Subject: Air-switched magnetic grippers for perforated sheet

We build robot cells that load presses with steel blanks. Most blanks are perforated, so suction cups leak and drop them. We need a small magnetic gripper switched by compressed air, 3,000 a year, with nothing electrical at the gripper.

Each must carry 1.2 kg and hold 35 N straight off on plain 2 mm steel. After release, no more than 0.5 N may remain, or small offcuts stay hanging. Release may take 0.08 s. If the air fails, a gripped blank must stay gripped and a released gripper must stay released. Our arms accelerate at 5 m/s² sideways; the blanks are lightly oiled and must neither slide nor get scratched. Whatever touches the blank must be changed by hand, without tools.

Supply is 3.5 to 6 bar from our own valves, with a 9 bar proof test. The cells run at 5 to 60 °C, and we expect two million cycles between overhauls.

Grippers stand close together, so keep each within 35 x 35 x 80 mm without fittings, and under 160 g. They must fit our existing holders: a central G1/8 thread in the rear, 7 mm deep, and four M4 threads on each of three sides, 46 mm along by 12 mm across. Both air ports go on the fourth side, G1/8 for ISO 16030 fittings.

We store units for months before fitting them, so the ports must arrive closed against dirt, and people must be warned of the magnet.

We aim for 55 euros each. We gather that you run presses, moulding machines, lathes, a laser, machining centres and a paint shop, and buy castings, profiles, sintered parts, springs, magnets, seals, plating and anodising from regular suppliers.

## Design

**What the gripper has to pull, and let go**

The payload weighs 1.2 × 9.81 = 11.8 N, so 35 N is a margin of about three. Sideways the blank needs 1.2 × 5 = 6 N of friction. With 35 − 11.8 = 23 N left pressing it on, that takes a friction coefficient of 0.26 on oily steel. Bare metal won't give that safely and would scratch, so the blank must rest on something soft with channels for the oil.

An electromagnet is out, since it needs a cable and drops the blank with the current. A permanent magnet can be turned between steel poles or moved away from the sheet. Turning needs poles and a rotary drive. Moving needs only a piston, so I slide the magnet along a closed cylinder. A return spring would spoil one of the two stable states, so air drives it both ways.

**A sheet 1.4 mm away**

The magnet works through an end wall. The housing must not carry flux, which rules out plain steel there. For a clamped disc of 8.25 mm radius and 0.8 mm thickness, 9 bar gives 0.75 × 0.9 × (8.25/0.8)² = 72 MPa. That leaves a moulded acetal wall no margin but is easy for aluminium 6061-T6.

From magnet to sheet there is 0.2 mm of air, 0.8 mm of wall and 0.2 mm by which the tread stands proud: 1.2 mm on the metal stop, and up to 1.45 mm when the damper holds the piston back.

A steel pot round the magnet is the usual way to raise the pull. Across this gap, a close pot shorts the field to its own rim. One wide enough to avoid that, say 30 mm outside, 24 mm inside and 16 mm long, adds π/4 × (30² − 24²) × 16 × 0.00785 = 32 g. The rest already needs about 140 g, so the 160 g limit goes. I use a plain N50M disc, 14 x 10 mm, on a 14 x 6 mm steel backing disc, which also costs less. I estimate 41 N on 2 mm steel at 20 °C. Drawn back 20 mm, it leaves about 0.3 N.

**Air against magnet**

To release, the piston must overcome at most about 52 N of magnet pull, as if the tread were pressed flat, and about 14 N of seal friction. At 3.5 bar a 15.5 mm bore would just do it, but the magnet's stem alone is 15.5 mm, which leaves no shoulder to stop on. A 22 mm bore gives 38 N per bar: 133 N at 3.5 bar, twice the need, and 228 N at 6 bar.

No rod leaves the housing, so the only moving seal is an 18 x 2 O-ring. A split acetal band on each side of it guides the piston. With 0.06 mm of play over 6.3 mm between the bands, the stem's tip moves 0.24 mm sideways, within its 0.5 mm gap. That gap is also the front air's way past the stem.

Rear air passes a 1.2 mm throttle. The swept volume is 7.6 cm³, and air leaves a 1.13 mm² hole at an effective 160 m/s or so, which gives about 0.042 s for the stroke itself.

Gripped, the magnet holds itself to the sheet. Released, a 5 x 3 mm latch magnet in the piston pulls on a steel keeper in the bore's floor across 0.65 mm, with about 2 N. The piston group weighs 33 g, or 0.32 N, so it stays back when the gripper hangs nose down.

**Stopping a magnet that wants to slam**

Near a sheet the magnet pulls the piston in faster than the air drives it. Through a 0.9 mm throttle I estimate 2.7 m/s at worst, so ½ × 0.033 × 2.7² = 0.12 J; the 1.2 mm one makes the blow harder, and how much is to be tested. Metal on metal would load the magnet's bond with every pick. A polyurethane ring 1 mm thick lies on each face of the piston and yields 0.25 mm before metal meets metal. Each ring has a 3 mm gap. Without it, the front ring would seal at the pocket's 17.1 mm mouth and leave 80 N at 3.5 bar against the 66 N needed. The rings are moulded, because the cavity holds their thickness to ±0.05 mm; sheet stock can vary by much of the 0.25 mm travel.

**Where to split the housing**

A one-piece housing with a rear cover puts the thin end wall 56 mm down a stepped bore. I split it at 46.2 mm instead. The pocket's floor and the forward stop then lie in one short head, 25 mm apart, where one set-up can hold them to ±0.03 mm. That protects the 0.2 mm gap at the magnet.

Body and head are sawn from the same 30 mm square extrusion with chamfered corners, so the long sides need no milling. At 3,000 a year a die casting would still need all the boring and tapping, and pores in a 0.8 mm wall would leak. The price also rules out a cylinder liner: the piston runs directly in the hard-anodised bore.

Two stainless M4 x 50 screws clamp the halves from the rear, their heads 0.4 mm below the mounting face. At 1.5 N m they give 2 × 1.5/(0.2 × 0.004) = 3,750 N. Proof pressure inside the 25 mm seam seat pushes with 442 N. The screws stand on a diagonal and would let the head go on half a turn round, so a dowel in a third corner keeps both ports on one side.

The rear port is blind. Its hole keeps 0.84 mm of metal to both the mounting thread and the bore's floor, so it can't go deeper. The front port opens through a 6.75 mm wall into the pocket, and the stem passes 7.25 mm below the face. No fitting may enter either port by more than 6.5 mm.

**The tread**

A rubber disc over the nose would add its thickness to the gap. I put a soft ring round the nose instead, with twelve grooved pads 0.2 mm proud of the metal. It clips over a low barb, and its foot overhangs the land so that a fingernail can lift it. It is moulded polyurethane of 75 Shore A, soft enough to strip off its core and meant to be firm enough to keep the metal off the blank, which isn't shown yet.

**Putting it together**

The keeper and dowel are bonded into the body. Latch magnet, dampers, seal and bands go on the piston, then the backing disc and magnet are bonded into its cup. The greased piston goes in, followed by the seam O-ring, head, screws with threadlocker, and tread ring. After the proof and switching tests come the warning label and two push-in plugs. In service there are two hoses to an outside 5/2 valve. The tread changes by hand; seals need only the two screws out, since the label lies clear of the joint; the bonded piston is replaced as one.

**Check against the request**

- 35 N and 1.2 kg: 41 N nominal at 20 °C and about 37 N at 60 °C, by estimate. Missed at the worst corner: hot, with every tolerance against it, I expect about 32 N. The magnet must be wider, and stem, pocket and nose with it; how much is to be worked out, as leftover pull, release force and weight rise and the front fitting loses room. Perforated and thinner sheet holds less and must be derated by test.
- 0.5 N after release: about 0.3 N, to be tested.
- 0.08 s release: about 0.063 s by estimate, to be tested. That is 0.042 s for the stroke and up to 0.021 s for venting the rear chamber before the piston starts, at 3.5 bar down to 1.8. Valve and hoses aren't in this sum and have 0.017 s left. A 0.9 mm throttle would need 0.075 + 0.037 = 0.112 s and miss; the 1.2 mm one takes 0.112 × (0.9/1.2)² = 0.063 s. The dampers take a harder blow for it, to be tested too.
- State kept without air: magnet forward, latch back; to be tested on a moving arm.
- 3.5 to 6 bar: met for force, 133 N against 66 N. 9 bar proof: 72 MPa in the end wall, where the alloy yields at about 240 MPa, and 442 N against 3,750 N at the screws; the thin metal round the rear port is to be tested, as each unit is.
- 5 to 60 °C: materials suit it, as NBR and M-grade magnets bear about 100 °C and polyurethane about 80 °C; the hot holding force is the shortfall above.
- Sliding, scratching and tool-free change: to be tested on oiled blanks. A tread of 55 Shore A would be pressed flat and bring metal against them: it would yield 41 N × 7.7 mm/(410 mm² × 3 MPa) = 0.26 mm, and it stands 0.2 mm proud. At 75 Shore A it yields about 52 N × 7.7 mm/(410 mm² × 7 MPa) = 0.14 mm, and its pads, 0.6 mm high on some 250 mm², another 0.02 mm. That leaves only 0.04 mm for a ring moulded low or softened by heat, so metal may still touch; this is to be tested at 60 °C, and checked again with the wider magnet, and the pads must stand prouder if the 0.04 mm is used up; its grip on oil and its change by hand may suffer.
- Two million cycles: to be tested. A thin damper may reach the metal stop when hot.
- 35 x 35 x 80 mm: met, 30 x 31 x 70.2 mm with plugs in.
- 160 g: met as drawn at about 143 g, though over my own 130 g budget. The wider magnet and the parts round it may add 17 g at most.
- Holder threads: met, with G1/8 7 mm deep in the rear and four M4 at 46 x 12 mm on each of three sides. Ports: both G1/8 on the fourth side, for ISO 16030 fittings, with the 6.5 mm fitting limit. The label sits on the body alone, so a fitting's collar of up to 14.8 mm has flat metal under it at the front port. With the label 2 mm higher, a collar wider than 12.6 mm would sit on its edge.
- Closed ports: the plugs' flanges cover both mouths, but soft plastic relaxes, so their hold over months of storage is to be tested. Warning: met.
- 55 euros: not costed; that must be done before release, with the wider magnet in the sum. The shared extrusion, bare magnet, unlined bore and common damper serve it.

You won't find the wider magnet in the model below yet. It must be settled before we release the design.

design.py (build123d, millimetres) builds the pieces and their assembly, and ends with product, the parts list, where each made piece names the folder of its shop programs. Its other words: bodies: what moves as one, the first standing still; joins: how the copies of a body hold; joints: a tree, each at 0 in the pose drawn; holds_by: the pair that keeps a setting, or hand, or load; loose: taken away before the rest moves; flexible: thin and springy; stops: copies that meet at the end of a range; order: each copy with the way it comes from, and how far; show: about six seconds of the product at work; bends: pressed aside as the other moves; yearly: how many are made in a year; spec: the ratings, loads, sizes and flows of such a product; drives: what moves each axis; tools: tool points with their payload.

FILE: design.py
"""Pneumatically switched magnetic gripper, size 30: air shifts a permanent magnet to a thin end wall and back."""
from math import cos, pi, radians, sqrt, tan

from build123d import *


# Threads as (major diameter, pitch, tap drill, chamfered mouth)
G18 = (9.728, 0.907, 8.8, 10.2)  # ISO 228 G1/8
M4 = (4, 0.7, 3.3, 4.4)  # ISO 261
G18_LEAD = 1.4  # a bottoming tap runs this far past the full thread, and the hole as far again
DRILL_POINT = 140
FLAT_POINT = 180
LEAD_ANGLE = 30  # to the axis, of the bore's mouth, the nose's cone and the barb's back flank
LEAD_IN, SHORT_LEAD_IN = 0.4, 0.3
EDGE = 0.2

# Housing
WIDTH = 30
CORNER = 2.6
HOUSING_L = 61.4
BODY_L = 46.2
HEAD_L = HOUSING_L - BODY_L
HEIGHT = 70.2

# Mounting faces
MOUNT_THREAD = 7  # full G1/8 thread in the rear face
HOLDER_ALONG, HOLDER_ACROSS = 46, 12  # M4 pattern of the side holders
HOLDER_THREAD, HOLDER_DEPTH = 6, 7.05
HOLDER_SIDES = [(1, 0), (0, 1), (-1, 0)]  # outward normals
BODY_HOLDER_Z = (HOUSING_L - HOLDER_ALONG) / 2
HEAD_HOLDER_Z = BODY_HOLDER_Z + HOLDER_ALONG - BODY_L

# Air ways. Both ports take G1/8 fittings to ISO 16030, and any other stud that goes no more than 6.5 deep.
PORT_SIDE = (0, -1)
BODY_PORT_Z = 7.5
HEAD_PORT_Z = HEAD_L / 2
BODY_PORT_THREAD = 6.5  # full thread, blind
HEAD_PORT_THREAD = 9  # right through the 6.75 wall into the magnet's pocket; the stem passes 7.25 below the face
THROTTLE_D, THROTTLE_MOUTH = 1.2, 2  # meters the rear chamber's air in and out
THROTTLE_Y = -6.4  # through the bore's floor, beyond the rear port's thread

# Housing screws and dowel
TIE_OFFSET = 11
TIE_SPOTS = [(-TIE_OFFSET, -TIE_OFFSET), (TIE_OFFSET, TIE_OFFSET)]
RELIEF_R, RELIEF_DEPTH = 4.5, 4.4
TIE_L, TIE_HOLE_D = 50, 4.3
TIE_THREAD, TIE_DEPTH = 9.5, 11.5
CAP_D, CAP_H, CAP_KEY, CAP_SOCKET = 7, 4, 3, 2.2  # ISO 4762 M4
CAP_EDGE_R, KNURLS, KNURL_DEPTH = 0.7, 30, 0.15
DOWEL_SPOT = (TIE_OFFSET, -TIE_OFFSET)  # brings both ports to one side
DOWEL_D, DOWEL_L, DOWEL_SEAT = 3, 8, 5  # ISO 2338
DOWEL_REAM_D = 3.02  # leaves room for retaining compound
DOWEL_DRILL_D, DOWEL_DRILL_DEPTH = 2.8, 6
DOWEL_SLIP_D, DOWEL_SLIP_DEPTH = 3.1, 3.5

# Cylinder
BORE_D, FLOOR_Z, BORE_LEAD = 22, 13.2, 0.8
STROKE = 20
SPIGOT_D, SPIGOT_L = BORE_D - 0.1, 2  # its rim is the piston's forward stop
SEAM_RING_ID, SEAM_CORD, SEAM_SEAT_DEPTH = 23, 1, 0.8  # squeezed 11 to 28%
SEAM_SEAT_D = SEAM_RING_ID + 2 * SEAM_CORD
POCKET_D, POCKET_R, END_WALL = 16.5, 1.2, 0.8

# Nose, with heights from the seam
LAND_D, LAND_H = 27, 0.5
FACE_D = 16.5
TREAD_PROUD = 0.2
NECK_D, BARB_D, BARB_LAND = 19.2, 19.7, 0.4  # the neck stretches the ring's bore 1%, the barb 3.7%
RAMP_D, RAMP_ANGLE = 18.9, 15  # the cone flattens just before it begins to spread the ring
LAND_Z = HEAD_L + LAND_H
FACE_Z = HEIGHT - TREAD_PROUD - BODY_L
RAMP_Z = FACE_Z - (RAMP_D - FACE_D) / 2 / tan(radians(LEAD_ANGLE))
BARB_Z = RAMP_Z - (BARB_D - RAMP_D) / 2 / tan(radians(RAMP_ANGLE))
POCKET_Z = FACE_Z - END_WALL

# Friction ring, polyurethane of 75 Shore A. Its foot overhangs the land, where a fingernail lifts it.
RING_D, RING_BORE, RING_LIP_D, RING_DRAFT = 29.5, 19, 17.3, 1.5
RING_H = HEIGHT - HOUSING_L - LAND_H
PADS, PAD_H, PAD_GAP, PAD_HEEL_D = 12, 0.6, 1.7, 17.7
PAD_CORNER_R, PAD_HEEL_R = 0.15, 0.8  # the crescent's corners at the curved groove and at the lip
LOBE_W, LOBE_DEPTH, SIPE_W = 5.6, 3.6, 0.5  # a curved groove parts each pad into a lobe and a crescent
RING_TURN = 110

# Magnets. On 2 mm steel at the tread, N50M 14 x 10 holds 41 N with or without air (36 N at 70 C), and 0.29 N drawn back.
# No steel lies beside it: this far from the sheet, a pot would short the field.
MAGNET_D, MAGNET_T = 14, 10  # ground to +-0.05
BACKING_T = 6  # +-0.02
MAGNET_GAP = 0.2  # on the metal stop; 0.07 at least, with the floors of pocket and cup +-0.03 from the stop faces
MAGNET_LAP, BOND_LINE = 5, 0.05  # the magnet is bonded this deep in the piston's cup
LATCH_D, LATCH_T = 5, 3  # 2 N on the keeper holds the released state
KEEPER_D, KEEPER_T = 7, 1
SUNK = 0.2  # latch magnet and keeper lie below their faces and can't strike each other
GLUE_PLAY = 0.1
KEEPER_SEAT_D, KEEPER_SEAT_DEPTH = KEEPER_D + 2 * GLUE_PLAY, KEEPER_T + SUNK
LATCH_SEAT_D, LATCH_SEAT_DEPTH = LATCH_D + 2 * GLUE_PLAY, LATCH_T + SUNK

# Dampers, polyurethane of 95 Shore A, moulded to +-0.05 in thickness.
# A gap in each lets the air reach the piston's whole face while it is seated.
DAMPER_D, DAMPER_ID, DAMPER_T, DAMPER_GAP = 19.5, 15.6, 1, 3
DAMPER_SQUEEZE = 0.25  # until metal meets metal
DAMPER_SEAT_D, DAMPER_SEAT_DEPTH = DAMPER_D + 0.5, DAMPER_T - DAMPER_SQUEEZE  # in the spigot's end

# Piston, with heights from its rear face. A guide band on each side of the seal keeps the lands off the bore.
PISTON_D, END_LAND = 21.6, 0.8
STEM_D, HUB_H = DAMPER_ID - GLUE_PLAY, DAMPER_T - DAMPER_SQUEEZE  # stem and rear hub centre the dampers
PISTON_Z = FLOOR_Z + DAMPER_T
PISTON_L = BODY_L - SPIGOT_L - STROKE - PISTON_Z
CUP_D, CUP_DEPTH = MAGNET_D + 2 * BOND_LINE, BACKING_T + MAGNET_LAP
CUP_Z = BODY_L + POCKET_Z - MAGNET_GAP - MAGNET_T - BACKING_T - STROKE - PISTON_Z
STEM_Z = CUP_Z + CUP_DEPTH
WELL_D, WELL_DEPTH, VENT_D = 10, 7, 2  # under the cup: takes spare adhesive and lets the air out
VENT_Z = CUP_Z - WELL_DEPTH / 2
SEAL_ID, SEAL_CORD = 18, 2
SEAL_Z, SEAL_GROOVE_D, SEAL_GROOVE_W = PISTON_L / 2, 18.7, 2.6  # squeezes the seal 11 to 21%
BAND_D, BAND_ID, BAND_W, BAND_SLIT = BORE_D - 0.06, 20, 2, 1  # the groove's floor lies no further in than the stop rim
BAND_GROOVE_W = BAND_W + 0.1
BAND_HEIGHTS = [END_LAND + BAND_GROOVE_W / 2, PISTON_L - END_LAND - BAND_GROOVE_W / 2]

# Shipping plugs and label
PLUG_D, PLUG_T, PLUG_EDGE_R = 11, 1, 0.3
PLUG_MOUTH_D, PLUG_STEP_DEPTH, PLUG_FLOOR_D = 6.4, 3, 5.5
PLUG_ROOT_D, PLUG_L, PLUG_FLOOR_T, PLUG_DRAFT = 8.5, 6.2, 1.2, 1  # clears the crests of the G1/8
PLUG_RIBS, PLUG_RIB_D, PLUG_OVER_RIBS = 6, 1.3, 9.35  # the crests bite about 0.2 into these ribs
LABEL_W, LABEL_R, LABEL_T, LABEL_TOP = 11.2, 1, 0.2, 45.5

# Ratings
BAR_LOW, BAR_HIGH, BAR_PROOF = 3.5, 6, 9
HOLD_N, PAYLOAD_KG, STROKE_S = 35, 1.2, 0.08  # the time is that of the release, the slower stroke
TEAR_OFF_N = 52  # the most that the piston overcomes to release, as if the tread were pressed flat
NEWTONS_A_BAR = pi * BORE_D**2 / 4 / 10

STANDING = (Align.CENTER, Align.CENTER, Align.MIN)


def half_section(points):
    """The section of a round piece about Z, from (radius, z) corners."""
    with BuildSketch(Plane.XZ) as section:
        with BuildLine():
            Polyline(*points, close=True)
        make_face()
    return section.sketch


def housing_section():
    """The extruded bar that body and head are cut from."""
    with BuildSketch() as section:
        Rectangle(WIDTH, WIDTH)
        chamfer(section.vertices(), CORNER)
    return section.sketch


def point_length(d, angle=DRILL_POINT):
    return 0 if angle == FLAT_POINT else d / 2 / tan(radians(angle / 2))


def blind_hole(d, depth, mouth=None, angle=DRILL_POINT):
    """The room that a drill leaves below z = 0."""
    rim = [(mouth / 2, 0), (d / 2, (d - mouth) / 2)] if mouth else [(d / 2, 0)]
    with BuildPart() as hole:
        revolve(half_section([(0, 0), *rim, (d / 2, -depth), (0, -depth - point_length(d, angle))]), Axis.Z)
    return hole.part


def tapped_hole(thread, length, depth, angle=DRILL_POINT):
    """The room of a blind thread below z = 0, with its core hole."""
    major, _, core, mouth = thread
    with BuildPart() as hole:
        add(blind_hole(major, length, mouth, FLAT_POINT))
        add(blind_hole(core, depth, angle=angle))
    return hole.part


def g18_depth(length):
    """How deep the core hole goes for that length of full G1/8 thread."""
    return length + 2 * G18_LEAD


def g18_hole(length):
    return tapped_hole(G18, length, g18_depth(length), FLAT_POINT)


def side_plane(side, z):
    """A long side of the housing, with its origin on the centre line at height z."""
    x, y = side
    return Plane(origin=(x * WIDTH / 2, y * WIDTH / 2, z), x_dir=(-y, x, 0), z_dir=(x, y, 0))


def rims(part, d):
    """The round edges of that diameter, lowest first."""
    return part.edges().filter_by(GeomType.CIRCLE).filter_by(lambda e: abs(2 * e.radius - d) < 1e-4).sort_by(Axis.Z)


def make_body():
    with BuildPart() as body:
        extrude(housing_section(), BODY_L)
        # Corner reliefs for the screws' heads
        with BuildSketch():
            for spot, way in zip(TIE_SPOTS, (-1, 1)):
                with Locations(Vector(spot) + Vector(way, way) * RELIEF_R):
                    RectangleRounded(4 * RELIEF_R, 4 * RELIEF_R, RELIEF_R)
        extrude(amount=RELIEF_DEPTH, mode=Mode.SUBTRACT)
        ends = body.faces().sort_by(Axis.Z)
        chamfer(ends[0].edges() + ends[-1].edges(), EDGE)
        # Bore, the seal's lead-in and the seat of the seam O-ring
        seat_z = BODY_L - SEAM_SEAT_DEPTH
        bore = [(0, FLOOR_Z), (BORE_D / 2, FLOOR_Z), (BORE_D / 2, seat_z - BORE_LEAD),
                (BORE_D / 2 + BORE_LEAD * tan(radians(LEAD_ANGLE)), seat_z),
                (SEAM_SEAT_D / 2, seat_z), (SEAM_SEAT_D / 2, BODY_L), (0, BODY_L)]
        revolve(half_section(bore), Axis.Z, mode=Mode.SUBTRACT)
        with Locations((0, 0, FLOOR_Z)):
            add(blind_hole(KEEPER_SEAT_D, KEEPER_SEAT_DEPTH, KEEPER_SEAT_D + 2 * SHORT_LEAD_IN, FLAT_POINT), mode=Mode.SUBTRACT)
        # Rear port and its way to the bore's floor
        with Locations(side_plane(PORT_SIDE, BODY_PORT_Z)):
            add(g18_hole(BODY_PORT_THREAD), mode=Mode.SUBTRACT)
        with Locations((0, THROTTLE_Y, FLOOR_Z)):
            add(blind_hole(THROTTLE_D, FLOOR_Z - BODY_PORT_Z, THROTTLE_MOUTH), mode=Mode.SUBTRACT)
        # Mounting threads
        with Locations(Rot(180, 0, 0)):
            add(g18_hole(MOUNT_THREAD), mode=Mode.SUBTRACT)
        with Locations(*[side_plane(side, BODY_HOLDER_Z) for side in HOLDER_SIDES]):
            with GridLocations(HOLDER_ACROSS, 0, 2, 1):
                add(tapped_hole(M4, HOLDER_THREAD, HOLDER_DEPTH), mode=Mode.SUBTRACT)
        # Screws and dowel
        with Locations(*TIE_SPOTS):
            Cylinder(TIE_HOLE_D / 2, BODY_L, align=STANDING, mode=Mode.SUBTRACT)
        chamfer(rims(body, TIE_HOLE_D).group_by(Axis.Z)[0], SHORT_LEAD_IN)
        with Locations((*DOWEL_SPOT, BODY_L)):
            add(blind_hole(DOWEL_DRILL_D, DOWEL_DRILL_DEPTH), mode=Mode.SUBTRACT)
            add(blind_hole(DOWEL_REAM_D, DOWEL_SEAT, DOWEL_D + 2 * LEAD_IN, FLAT_POINT), mode=Mode.SUBTRACT)
    return body.part


def barb(neck_d):
    """The catch of the friction ring: back flank, land and ramp."""
    low = BARB_Z - BARB_LAND
    flank = (BARB_D - neck_d) / 2 / tan(radians(LEAD_ANGLE))
    return [(neck_d / 2, low - flank), (BARB_D / 2, low), (BARB_D / 2, BARB_Z), (RAMP_D / 2, RAMP_Z)]


def make_head():
    with BuildPart() as head:
        extrude(housing_section(), HEAD_L)
        chamfer(head.edges().filter_by(Plane.XY), EDGE)
        # Nose
        nose = [(0, HEAD_L), (LAND_D / 2, HEAD_L), (LAND_D / 2, LAND_Z), (NECK_D / 2, LAND_Z),
                *barb(NECK_D), (FACE_D / 2, FACE_Z), (0, FACE_Z)]
        revolve(half_section(nose), Axis.Z)
        # Spigot, the damper's seat and the magnet's pocket
        with Locations((0, 0, -SPIGOT_L)):
            Cylinder(SPIGOT_D / 2, SPIGOT_L, align=STANDING)
            Cylinder(DAMPER_SEAT_D / 2, DAMPER_SEAT_DEPTH, align=STANDING, mode=Mode.SUBTRACT)
            Cylinder(POCKET_D / 2, SPIGOT_L + POCKET_Z, align=STANDING, mode=Mode.SUBTRACT)
        fillet(rims(head, POCKET_D).sort_by_distance((0, 0, POCKET_Z))[0], POCKET_R)
        chamfer([rims(head, POCKET_D)[0], rims(head, SPIGOT_D)[0]], SHORT_LEAD_IN)
        # Front port
        with Locations(side_plane(PORT_SIDE, HEAD_PORT_Z)):
            add(g18_hole(HEAD_PORT_THREAD), mode=Mode.SUBTRACT)
        # Mounting threads
        with Locations(*[side_plane(side, HEAD_HOLDER_Z) for side in HOLDER_SIDES]):
            with GridLocations(HOLDER_ACROSS, 0, 2, 1):
                add(tapped_hole(M4, HOLDER_THREAD, HOLDER_DEPTH), mode=Mode.SUBTRACT)
        # Screws and dowel
        with Locations(*TIE_SPOTS):
            add(tapped_hole(M4, TIE_THREAD, TIE_DEPTH), rotation=(180, 0, 0), mode=Mode.SUBTRACT)
        with Locations(DOWEL_SPOT):
            slip = blind_hole(DOWEL_SLIP_D, DOWEL_SLIP_DEPTH, DOWEL_SLIP_D + 2 * LEAD_IN)
            add(slip, rotation=(180, 0, 0), mode=Mode.SUBTRACT)
    return head.part


def parabola(width, depth):
    """A tongue that reaches in from the ring's rim, along X."""
    rim = RING_D / 2
    with BuildSketch() as tongue:
        with BuildLine():
            curve = Bezier((rim, width / 2), (rim - 2 * depth, 0), (rim, -width / 2))
            Line(curve @ 1, curve @ 0)
        make_face()
    return tongue.sketch


def tread_pad():
    """One pad of the tread: a crescent at the lip and a lobe at the rim."""
    with BuildSketch() as pad:
        Circle(RING_D / 2)
        half = RING_D * tan(pi / PADS)
        Polygon((0, 0), (RING_D, -half), (RING_D, half), align=None, mode=Mode.INTERSECT)
        for way in (-1, 1):
            Rectangle(2 * RING_D, PAD_GAP, rotation=way * 180 / PADS, mode=Mode.SUBTRACT)
        add(parabola(LOBE_W + 3 * SIPE_W, LOBE_DEPTH + SIPE_W), mode=Mode.SUBTRACT)
        fillet(pad.vertices().group_by(Axis.X)[-1], PAD_CORNER_R)
        Circle(PAD_HEEL_D / 2, mode=Mode.SUBTRACT)
        fillet(pad.vertices().group_by(Axis.X)[0], PAD_HEEL_R)
        add(parabola(LOBE_W, LOBE_DEPTH))
        Circle(RING_D / 2, mode=Mode.INTERSECT)
    return pad.sketch


def ring_inside(top=RING_H):
    """The section of the ring's bore, clip groove and lip."""
    lip_z = FACE_Z - (RING_LIP_D - FACE_D) / 2 / tan(radians(LEAD_ANGLE))
    groove = [(r, z - LAND_Z) for r, z in (*barb(RING_BORE), (RING_LIP_D / 2, lip_z))]
    return half_section([(0, 0), (RING_BORE / 2, 0), *groove, (RING_LIP_D / 2, top), (0, top)])


def make_friction_ring():
    base = RING_H - PAD_H
    foot = RING_D / 2 + base * tan(radians(RING_DRAFT))
    with BuildPart() as ring:
        revolve(half_section([(0, 0), (foot, 0), (RING_D / 2, base), (0, base)]), Axis.Z)
        revolve(ring_inside(), Axis.Z, mode=Mode.SUBTRACT)
        with BuildSketch(Plane.XY.offset(base)):
            with PolarLocations(0, PADS, start_angle=180 / PADS):
                add(tread_pad())
        extrude(amount=PAD_H)
    return ring.part


def make_piston():
    with BuildPart() as piston:
        Cylinder(PISTON_D / 2, PISTON_L, align=STANDING)
        chamfer(rims(piston, PISTON_D), SHORT_LEAD_IN)
        with Locations((0, 0, -HUB_H)):
            Cylinder(STEM_D / 2, HUB_H + STEM_Z, align=STANDING)
        chamfer(rims(piston, STEM_D)[0], SHORT_LEAD_IN)
        chamfer(rims(piston, STEM_D)[-1], EDGE)
        # Grooves of the seal and the guide bands
        with BuildSketch(Plane.XZ):
            for d, heights, width in (SEAL_GROOVE_D, [SEAL_Z], SEAL_GROOVE_W), (BAND_ID, BAND_HEIGHTS, BAND_GROOVE_W):
                with Locations(*[(d / 2, z) for z in heights]):
                    Rectangle((BORE_D - d) / 2, width, align=(Align.MIN, Align.CENTER))
        revolve(axis=Axis.Z, mode=Mode.SUBTRACT)
        # Cup of the backing disc and the magnet, with its vented well
        with Locations((0, 0, STEM_Z)):
            add(blind_hole(CUP_D, CUP_DEPTH, CUP_D + 2 * SHORT_LEAD_IN, FLAT_POINT), mode=Mode.SUBTRACT)
            add(blind_hole(WELL_D, CUP_DEPTH + WELL_DEPTH), mode=Mode.SUBTRACT)
        with Locations(Plane((STEM_D / 2, 0, VENT_Z), z_dir=(1, 0, 0))):
            add(blind_hole(VENT_D, STEM_D / 2), mode=Mode.SUBTRACT)
        # Pocket of the latch magnet
        with Locations((0, 0, -HUB_H)):
            seat = blind_hole(LATCH_SEAT_D, LATCH_SEAT_DEPTH, LATCH_SEAT_D + 2 * LEAD_IN, FLAT_POINT)
            add(seat, rotation=(180, 0, 0), mode=Mode.SUBTRACT)
    return piston.part


def make_backing_disc():
    with BuildPart() as disc:
        Cylinder(MAGNET_D / 2, BACKING_T, align=STANDING)
        chamfer(rims(disc, MAGNET_D), SHORT_LEAD_IN)
    return disc.part


def make_keeper():
    with BuildPart() as keeper:
        Cylinder(KEEPER_D / 2, KEEPER_T, align=STANDING)
    return keeper.part


def make_damper():
    with BuildPart() as damper:
        with BuildSketch():
            Circle(DAMPER_D / 2)
            Circle(DAMPER_ID / 2, mode=Mode.SUBTRACT)
            Rectangle(DAMPER_D, DAMPER_GAP, align=(Align.MAX, Align.CENTER), mode=Mode.SUBTRACT)
        extrude(amount=DAMPER_T)
    return damper.part


def plug_recess():
    floor, step, slope = PLUG_FLOOR_T - PLUG_L, PLUG_T - PLUG_STEP_DEPTH, tan(radians(PLUG_DRAFT))
    return half_section([(0, floor), (PLUG_FLOOR_D / 2, floor), (PLUG_FLOOR_D / 2 + (step - floor) * slope, step),
                         (PLUG_MOUTH_D / 2 - PLUG_STEP_DEPTH * slope, step), (PLUG_MOUTH_D / 2, PLUG_T), (0, PLUG_T)])


def make_port_plug():
    taper = PLUG_L * tan(radians(PLUG_DRAFT))
    with BuildPart() as rib:
        revolve(half_section([(0, -PLUG_L), (PLUG_RIB_D / 2 - taper, LEAD_IN - PLUG_L), (PLUG_RIB_D / 2, 0), (0, 0)]), Axis.Z)
    with BuildPart() as plug:
        revolve(half_section([(0, -PLUG_L), (PLUG_ROOT_D / 2 - taper, -PLUG_L), (PLUG_ROOT_D / 2, 0),
                              (PLUG_D / 2, 0), (PLUG_D / 2, PLUG_T), (0, PLUG_T)]), Axis.Z)
        revolve(plug_recess(), Axis.Z, mode=Mode.SUBTRACT)
        fillet([rims(plug, d)[-1] for d in (PLUG_D, PLUG_FLOOR_D)], PLUG_EDGE_R)
        with PolarLocations((PLUG_OVER_RIBS - PLUG_RIB_D) / 2, PLUG_RIBS, start_angle=180 / PLUG_RIBS):
            add(rib.part)
    return plug.part


def label_corners():
    """The sharp triangle round the label: its top edge on y = 0, its tip toward -y."""
    side = LABEL_W + 2 * LABEL_R * (sqrt(3) - 1)
    return [(side / 2, 0), (-side / 2, 0), (0, -side * cos(radians(30)))]


def make_label():  # its black border and magnet sign are print, and left off
    with BuildPart() as label:
        with BuildSketch() as outline:
            Polygon(*label_corners(), align=None)
            fillet(outline.vertices(), LABEL_R)
        extrude(amount=LABEL_T)
    return label.part


def make_housing_screw():
    with BuildPart() as screw:
        Cylinder(CAP_D / 2, CAP_H, align=STANDING)
        fillet(rims(screw, CAP_D)[-1], CAP_EDGE_R)
        with BuildSketch():
            with PolarLocations(CAP_D / 2, KNURLS):
                RegularPolygon(KNURL_DEPTH, 4)
        extrude(amount=CAP_H, mode=Mode.SUBTRACT)
        with BuildSketch(Plane.XY.offset(CAP_H)):
            RegularPolygon(CAP_KEY / 2, 6, major_radius=False)
        extrude(amount=-CAP_SOCKET, mode=Mode.SUBTRACT)
        with Locations((0, 0, -TIE_L)):
            Cylinder(M4[0] / 2, TIE_L, align=STANDING)
        chamfer(rims(screw, M4[0])[0], LEAD_IN)
    return screw.part


def chamfered_round(d, length):
    with BuildPart() as piece:
        Cylinder(d / 2, length, align=STANDING)
        chamfer(rims(piece, d), EDGE)
    return piece.part


def o_ring(bore, cord):  # drawn as sold, neither stretched nor squeezed
    with BuildPart() as ring:
        Torus((bore + cord) / 2, cord / 2)
    return ring.part


def make_dowel():
    return chamfered_round(DOWEL_D, DOWEL_L)


def make_magnet():
    return chamfered_round(MAGNET_D, MAGNET_T)


def make_latch_magnet():
    return chamfered_round(LATCH_D, LATCH_T)


def make_piston_seal():
    return o_ring(SEAL_ID, SEAL_CORD)


def make_seam_o_ring():
    return o_ring(SEAM_RING_ID, SEAM_CORD)


def make_guide_band():
    with BuildPart() as band:
        with BuildSketch():
            Circle(BAND_D / 2)
            Circle(BAND_ID / 2, mode=Mode.SUBTRACT)
            Rectangle(BAND_D, BAND_SLIT, align=(Align.MIN, Align.CENTER), mode=Mode.SUBTRACT)
        extrude(amount=BAND_W / 2, both=True)
    return band.part


if __name__ == "__main__":
    screw, damper, band, plug = make_housing_screw(), make_damper(), make_guide_band(), make_port_plug()
    assembly = Compound(children=[
        Location((0, 0, 0)) * make_body(),  # Body-1
        Location((0, 0, BODY_L)) * make_head(),  # Head-1
        Location((0, 0, BODY_L + LAND_Z), (0, 0, RING_TURN)) * make_friction_ring(),  # Friction ring-1
        *[Location((*spot, RELIEF_DEPTH), (180, 0, 0)) * screw for spot in TIE_SPOTS],  # Housing screw
        Location((*DOWEL_SPOT, BODY_L - DOWEL_SEAT)) * make_dowel(),  # Dowel-1
        Location((0, 0, BODY_L - SEAM_SEAT_DEPTH / 2)) * make_seam_o_ring(),  # Seam O-ring-1
        Location((0, 0, FLOOR_Z - KEEPER_SEAT_DEPTH)) * make_keeper(),  # Keeper-1
        Location((0, 0, PISTON_Z)) * make_piston(),  # Piston-1
        Location((0, 0, PISTON_Z + SEAL_Z)) * make_piston_seal(),  # Piston seal-1
        Location((0, 0, PISTON_Z + BAND_HEIGHTS[0])) * band,  # Guide band-1
        Location((0, 0, PISTON_Z + BAND_HEIGHTS[1]), (0, 0, 180)) * band,  # Guide band-2
        Location((0, 0, FLOOR_Z)) * damper,  # Damper-1
        Location((0, 0, PISTON_Z + PISTON_L)) * damper,  # Damper-2
        Location((0, 0, PISTON_Z - HUB_H + SUNK)) * make_latch_magnet(),  # Latch magnet-1
        Location((0, 0, PISTON_Z + CUP_Z)) * make_backing_disc(),  # Backing disc-1
        Location((0, 0, PISTON_Z + CUP_Z + BACKING_T)) * make_magnet(),  # Magnet-1
        Location(side_plane(PORT_SIDE, BODY_PORT_Z)) * plug,  # Port plug-1
        Location(side_plane(PORT_SIDE, BODY_L + HEAD_PORT_Z)) * plug,  # Port plug-2
        Location(side_plane(PORT_SIDE, LABEL_TOP)) * make_label(),  # Label-1
    ])

UP, DOWN, PORT_WAY = [0, 0, 1], [0, 0, -1], [*PORT_SIDE, 0]
ALUMINIUM, ANODISED = "aluminium 6061-T6", "#c9c3b6 anodised aluminium"

# Supply: air at 3.5 to 6 bar from an outside 5/2 valve. The rear port grips, the front port releases. Nothing is electric.
product = {
    "name": "Pneumatic magnetic gripper, size 30",
    "yearly": 3000,
    "pieces": {
        "Body": {"folder": "body", "material": ALUMINIUM, "finish": ANODISED},
        "Head": {"folder": "head", "material": ALUMINIUM, "finish": ANODISED},
        "Friction ring": {"folder": "friction_ring", "material": "TPU", "finish": "#2f74d8 plastic"},
        "Piston": {"folder": "piston", "material": ALUMINIUM, "finish": "aluminium"},
        "Backing disc": {"folder": "backing_disc", "material": "free-cutting steel 11SMnPb30", "finish": "zinc steel"},
        "Keeper": {"folder": "keeper", "material": "steel DC01", "finish": "zinc steel"},
        "Damper": {"folder": "damper", "material": "TPU", "finish": "black rubber"},
        "Port plug": {"folder": "port_plug", "material": "LDPE", "finish": "#2f62dc plastic", "flexible": True},
        "Label": {"folder": "label", "material": "PET", "finish": "#e2c61e plastic"},
        "Housing screw": {"bought": f"ISO4762 M4x{TIE_L}", "material": "stainless steel 304", "finish": "stainless steel"},
        "Dowel": {"bought": f"ISO2338 {DOWEL_D}x{DOWEL_L}", "material": "stainless steel 303"},
        "Magnet": {"bought": f"MAGNET {MAGNET_D}x{MAGNET_T}", "material": "neodymium N50M", "finish": "nickel", "grams": 11.6},
        "Latch magnet": {"bought": f"MAGNET {LATCH_D}x{LATCH_T}", "material": "neodymium N45M", "finish": "nickel", "grams": 0.44},
        "Piston seal": {"bought": f"ORING {SEAL_ID}x{SEAL_CORD}", "material": "rubber NBR"},
        "Seam O-ring": {"bought": f"ORING {SEAM_RING_ID}x{SEAM_CORD}", "material": "rubber NBR"},
        "Guide band": {"bought": f"split piston guide ring {BORE_D} x {BAND_ID} x {BAND_W}", "material": "acetal (POM)",
                       "finish": "white plastic", "grams": 0.18, "flexible": True},
    },
    "bodies": {
        "housing": ["Body-1", "Head-1"],
        "piston": ["Piston-1", "Piston seal-1", "Guide band-1", "Guide band-2", "Damper-1", "Damper-2",
                   "Latch magnet-1", "Backing disc-1", "Magnet-1"],
        "rear plug": ["Port plug-1"],
        "front plug": ["Port plug-2"],
    },
    "joins": [
        ["Dowel-1", "Body-1", "glue"],  # retaining compound
        ["Keeper-1", "Body-1", "glue"],
        ["Label-1", "Body-1", "glue"],
        ["Friction ring-1", "Head-1", "snap"],
        ["Damper-1", "Piston-1", "glue"],
        ["Damper-2", "Piston-1", "glue"],
        ["Latch magnet-1", "Piston-1", "glue"],
        ["Backing disc-1", "Piston-1", "glue"],  # toughened epoxy, as for the magnet
        ["Magnet-1", "Piston-1", "glue"],
        ["Magnet-1", "Backing disc-1", "glue"],
    ],
    "joints": [
        # The round piston may also turn, to no effect. Without air, the latch magnet or the gripped sheet holds it
        # besides the seal's friction
        {"name": "grip", "type": "slide", "on": "housing", "moves": "piston", "at": [0, 0, PISTON_Z + SEAL_Z], "axis": UP,
         "range": [0, STROKE], "holds_by": ["Piston seal-1", "Body-1"]},
        # The shipping plugs are pulled out before the air lines go in.
        {"name": "unplug rear", "type": "slide", "on": "housing", "moves": "rear plug", "at": [0, -WIDTH / 2, BODY_PORT_Z],
         "axis": PORT_WAY, "range": [0, 2 * PLUG_L], "loose": True, "holds_by": ["Port plug-1", "Body-1"]},
        {"name": "unplug front", "type": "slide", "on": "housing", "moves": "front plug", "at": [0, -WIDTH / 2, BODY_L + HEAD_PORT_Z],
         "axis": PORT_WAY, "range": [0, 2 * PLUG_L], "loose": True, "holds_by": ["Port plug-2", "Head-1"]},
    ],
    "stops": [
        {"joint": "grip", "at": 0, "between": ["Damper-1", "Body-1"]},  # under air it gives about 0.03 more
        {"joint": "grip", "at": STROKE, "between": ["Piston-1", "Head-1"]},
    ],
    "bends": [["Damper-2", "Head-1"]],  # it takes the blow within the last 0.25 of the stroke; the metal stop backs it up
    "drives": [{"joint": "grip", "by": ["Body-1", "Piston-1"], "rated": round(BAR_LOW * NEWTONS_A_BAR),
                "peak": round(BAR_HIGH * NEWTONS_A_BAR), "speed": STROKE / STROKE_S}],
    "tools": [{"on": "Head-1", "at": [0, 0, HEIGHT], "payload_kg": PAYLOAD_KG}],
    "order": [
        {"put": ["Body-1"]},
        {"put": ["Keeper-1"], "from": UP, "travel": 40},
        {"put": ["Dowel-1"], "from": UP, "travel": 10},
        {"group": "piston", "steps": [
            {"put": ["Piston-1"]},
            {"put": ["Latch magnet-1", "Damper-1"], "from": DOWN, "travel": 10},
            {"put": ["Damper-2"], "from": UP, "travel": 25},
            {"put": ["Piston seal-1"], "from": DOWN, "travel": 10},
            {"put": ["Guide band-1"], "from": DOWN, "travel": 10},
            {"put": ["Guide band-2"], "from": UP, "travel": 30},
            {"put": ["Backing disc-1"], "from": UP, "travel": 20},
            {"put": ["Magnet-1"], "from": UP, "travel": 15},  # held down on the backing disc until cured
        ]},
        {"put": ["@piston"], "from": UP, "travel": 40},
        {"put": ["Seam O-ring-1"], "from": UP, "travel": 15},
        {"put": ["Head-1"], "from": UP, "travel": 20},
        {"put": ["Housing screw-1", "Housing screw-2"], "from": DOWN, "travel": 60},
        {"put": ["Friction ring-1"], "from": UP, "travel": 15},
        {"put": ["Label-1"], "from": PORT_WAY, "travel": 10},
        {"put": ["Port plug-1", "Port plug-2"], "from": PORT_WAY, "travel": 15},
    ],
    "show": [
        {"move": {"unplug rear": 2 * PLUG_L, "unplug front": 2 * PLUG_L}, "seconds": 1},
        {"move": {"grip": STROKE}, "seconds": 1},
        {"move": {"grip": 0}, "seconds": 1},
        {"move": {"grip": STROKE}, "seconds": 1},
        {"move": {"grip": 0}, "seconds": 1},
        {"move": {"unplug rear": 0, "unplug front": 0}, "seconds": 1},
    ],
    "spec": {
        "size": [WIDTH, WIDTH + PLUG_T, HEIGHT],
        "grams": 130,
        "mates": [["Body-1", "G1/8"], ["Head-1", "G1/8"], ["Body-1", "M4"], ["Head-1", "M4"]],
        "loads": [
            {"on": "Head-1", "newtons": HOLD_N, "way": UP, "at": [0, 0, BODY_L + FACE_Z]},
            {"in": "Body-1", "bar": BAR_PROOF},
            {"in": "Head-1", "bar": BAR_PROOF},
        ],
        "work": [{"drive": "grip", "by": "fluid", "out": "grip", "travel": STROKE, "newtons": TEAR_OFF_N,
                  "rated": round(BAR_LOW * NEWTONS_A_BAR)}],
        "flows": [
            {"of": "air", "bar": BAR_HIGH, "open": {"grip": STROKE},
             "in": [0, THROTTLE_Y, BODY_PORT_Z], "out": [0, THROTTLE_Y, FLOOR_Z]},
            {"of": "air", "bar": BAR_HIGH, "open": {"grip": 0},
             "in": [0, -POCKET_D / 2, BODY_L + HEAD_PORT_Z], "out": [0, (STEM_D + BORE_D) / 4, BODY_L - STROKE / 2]},
        ],
    },
}
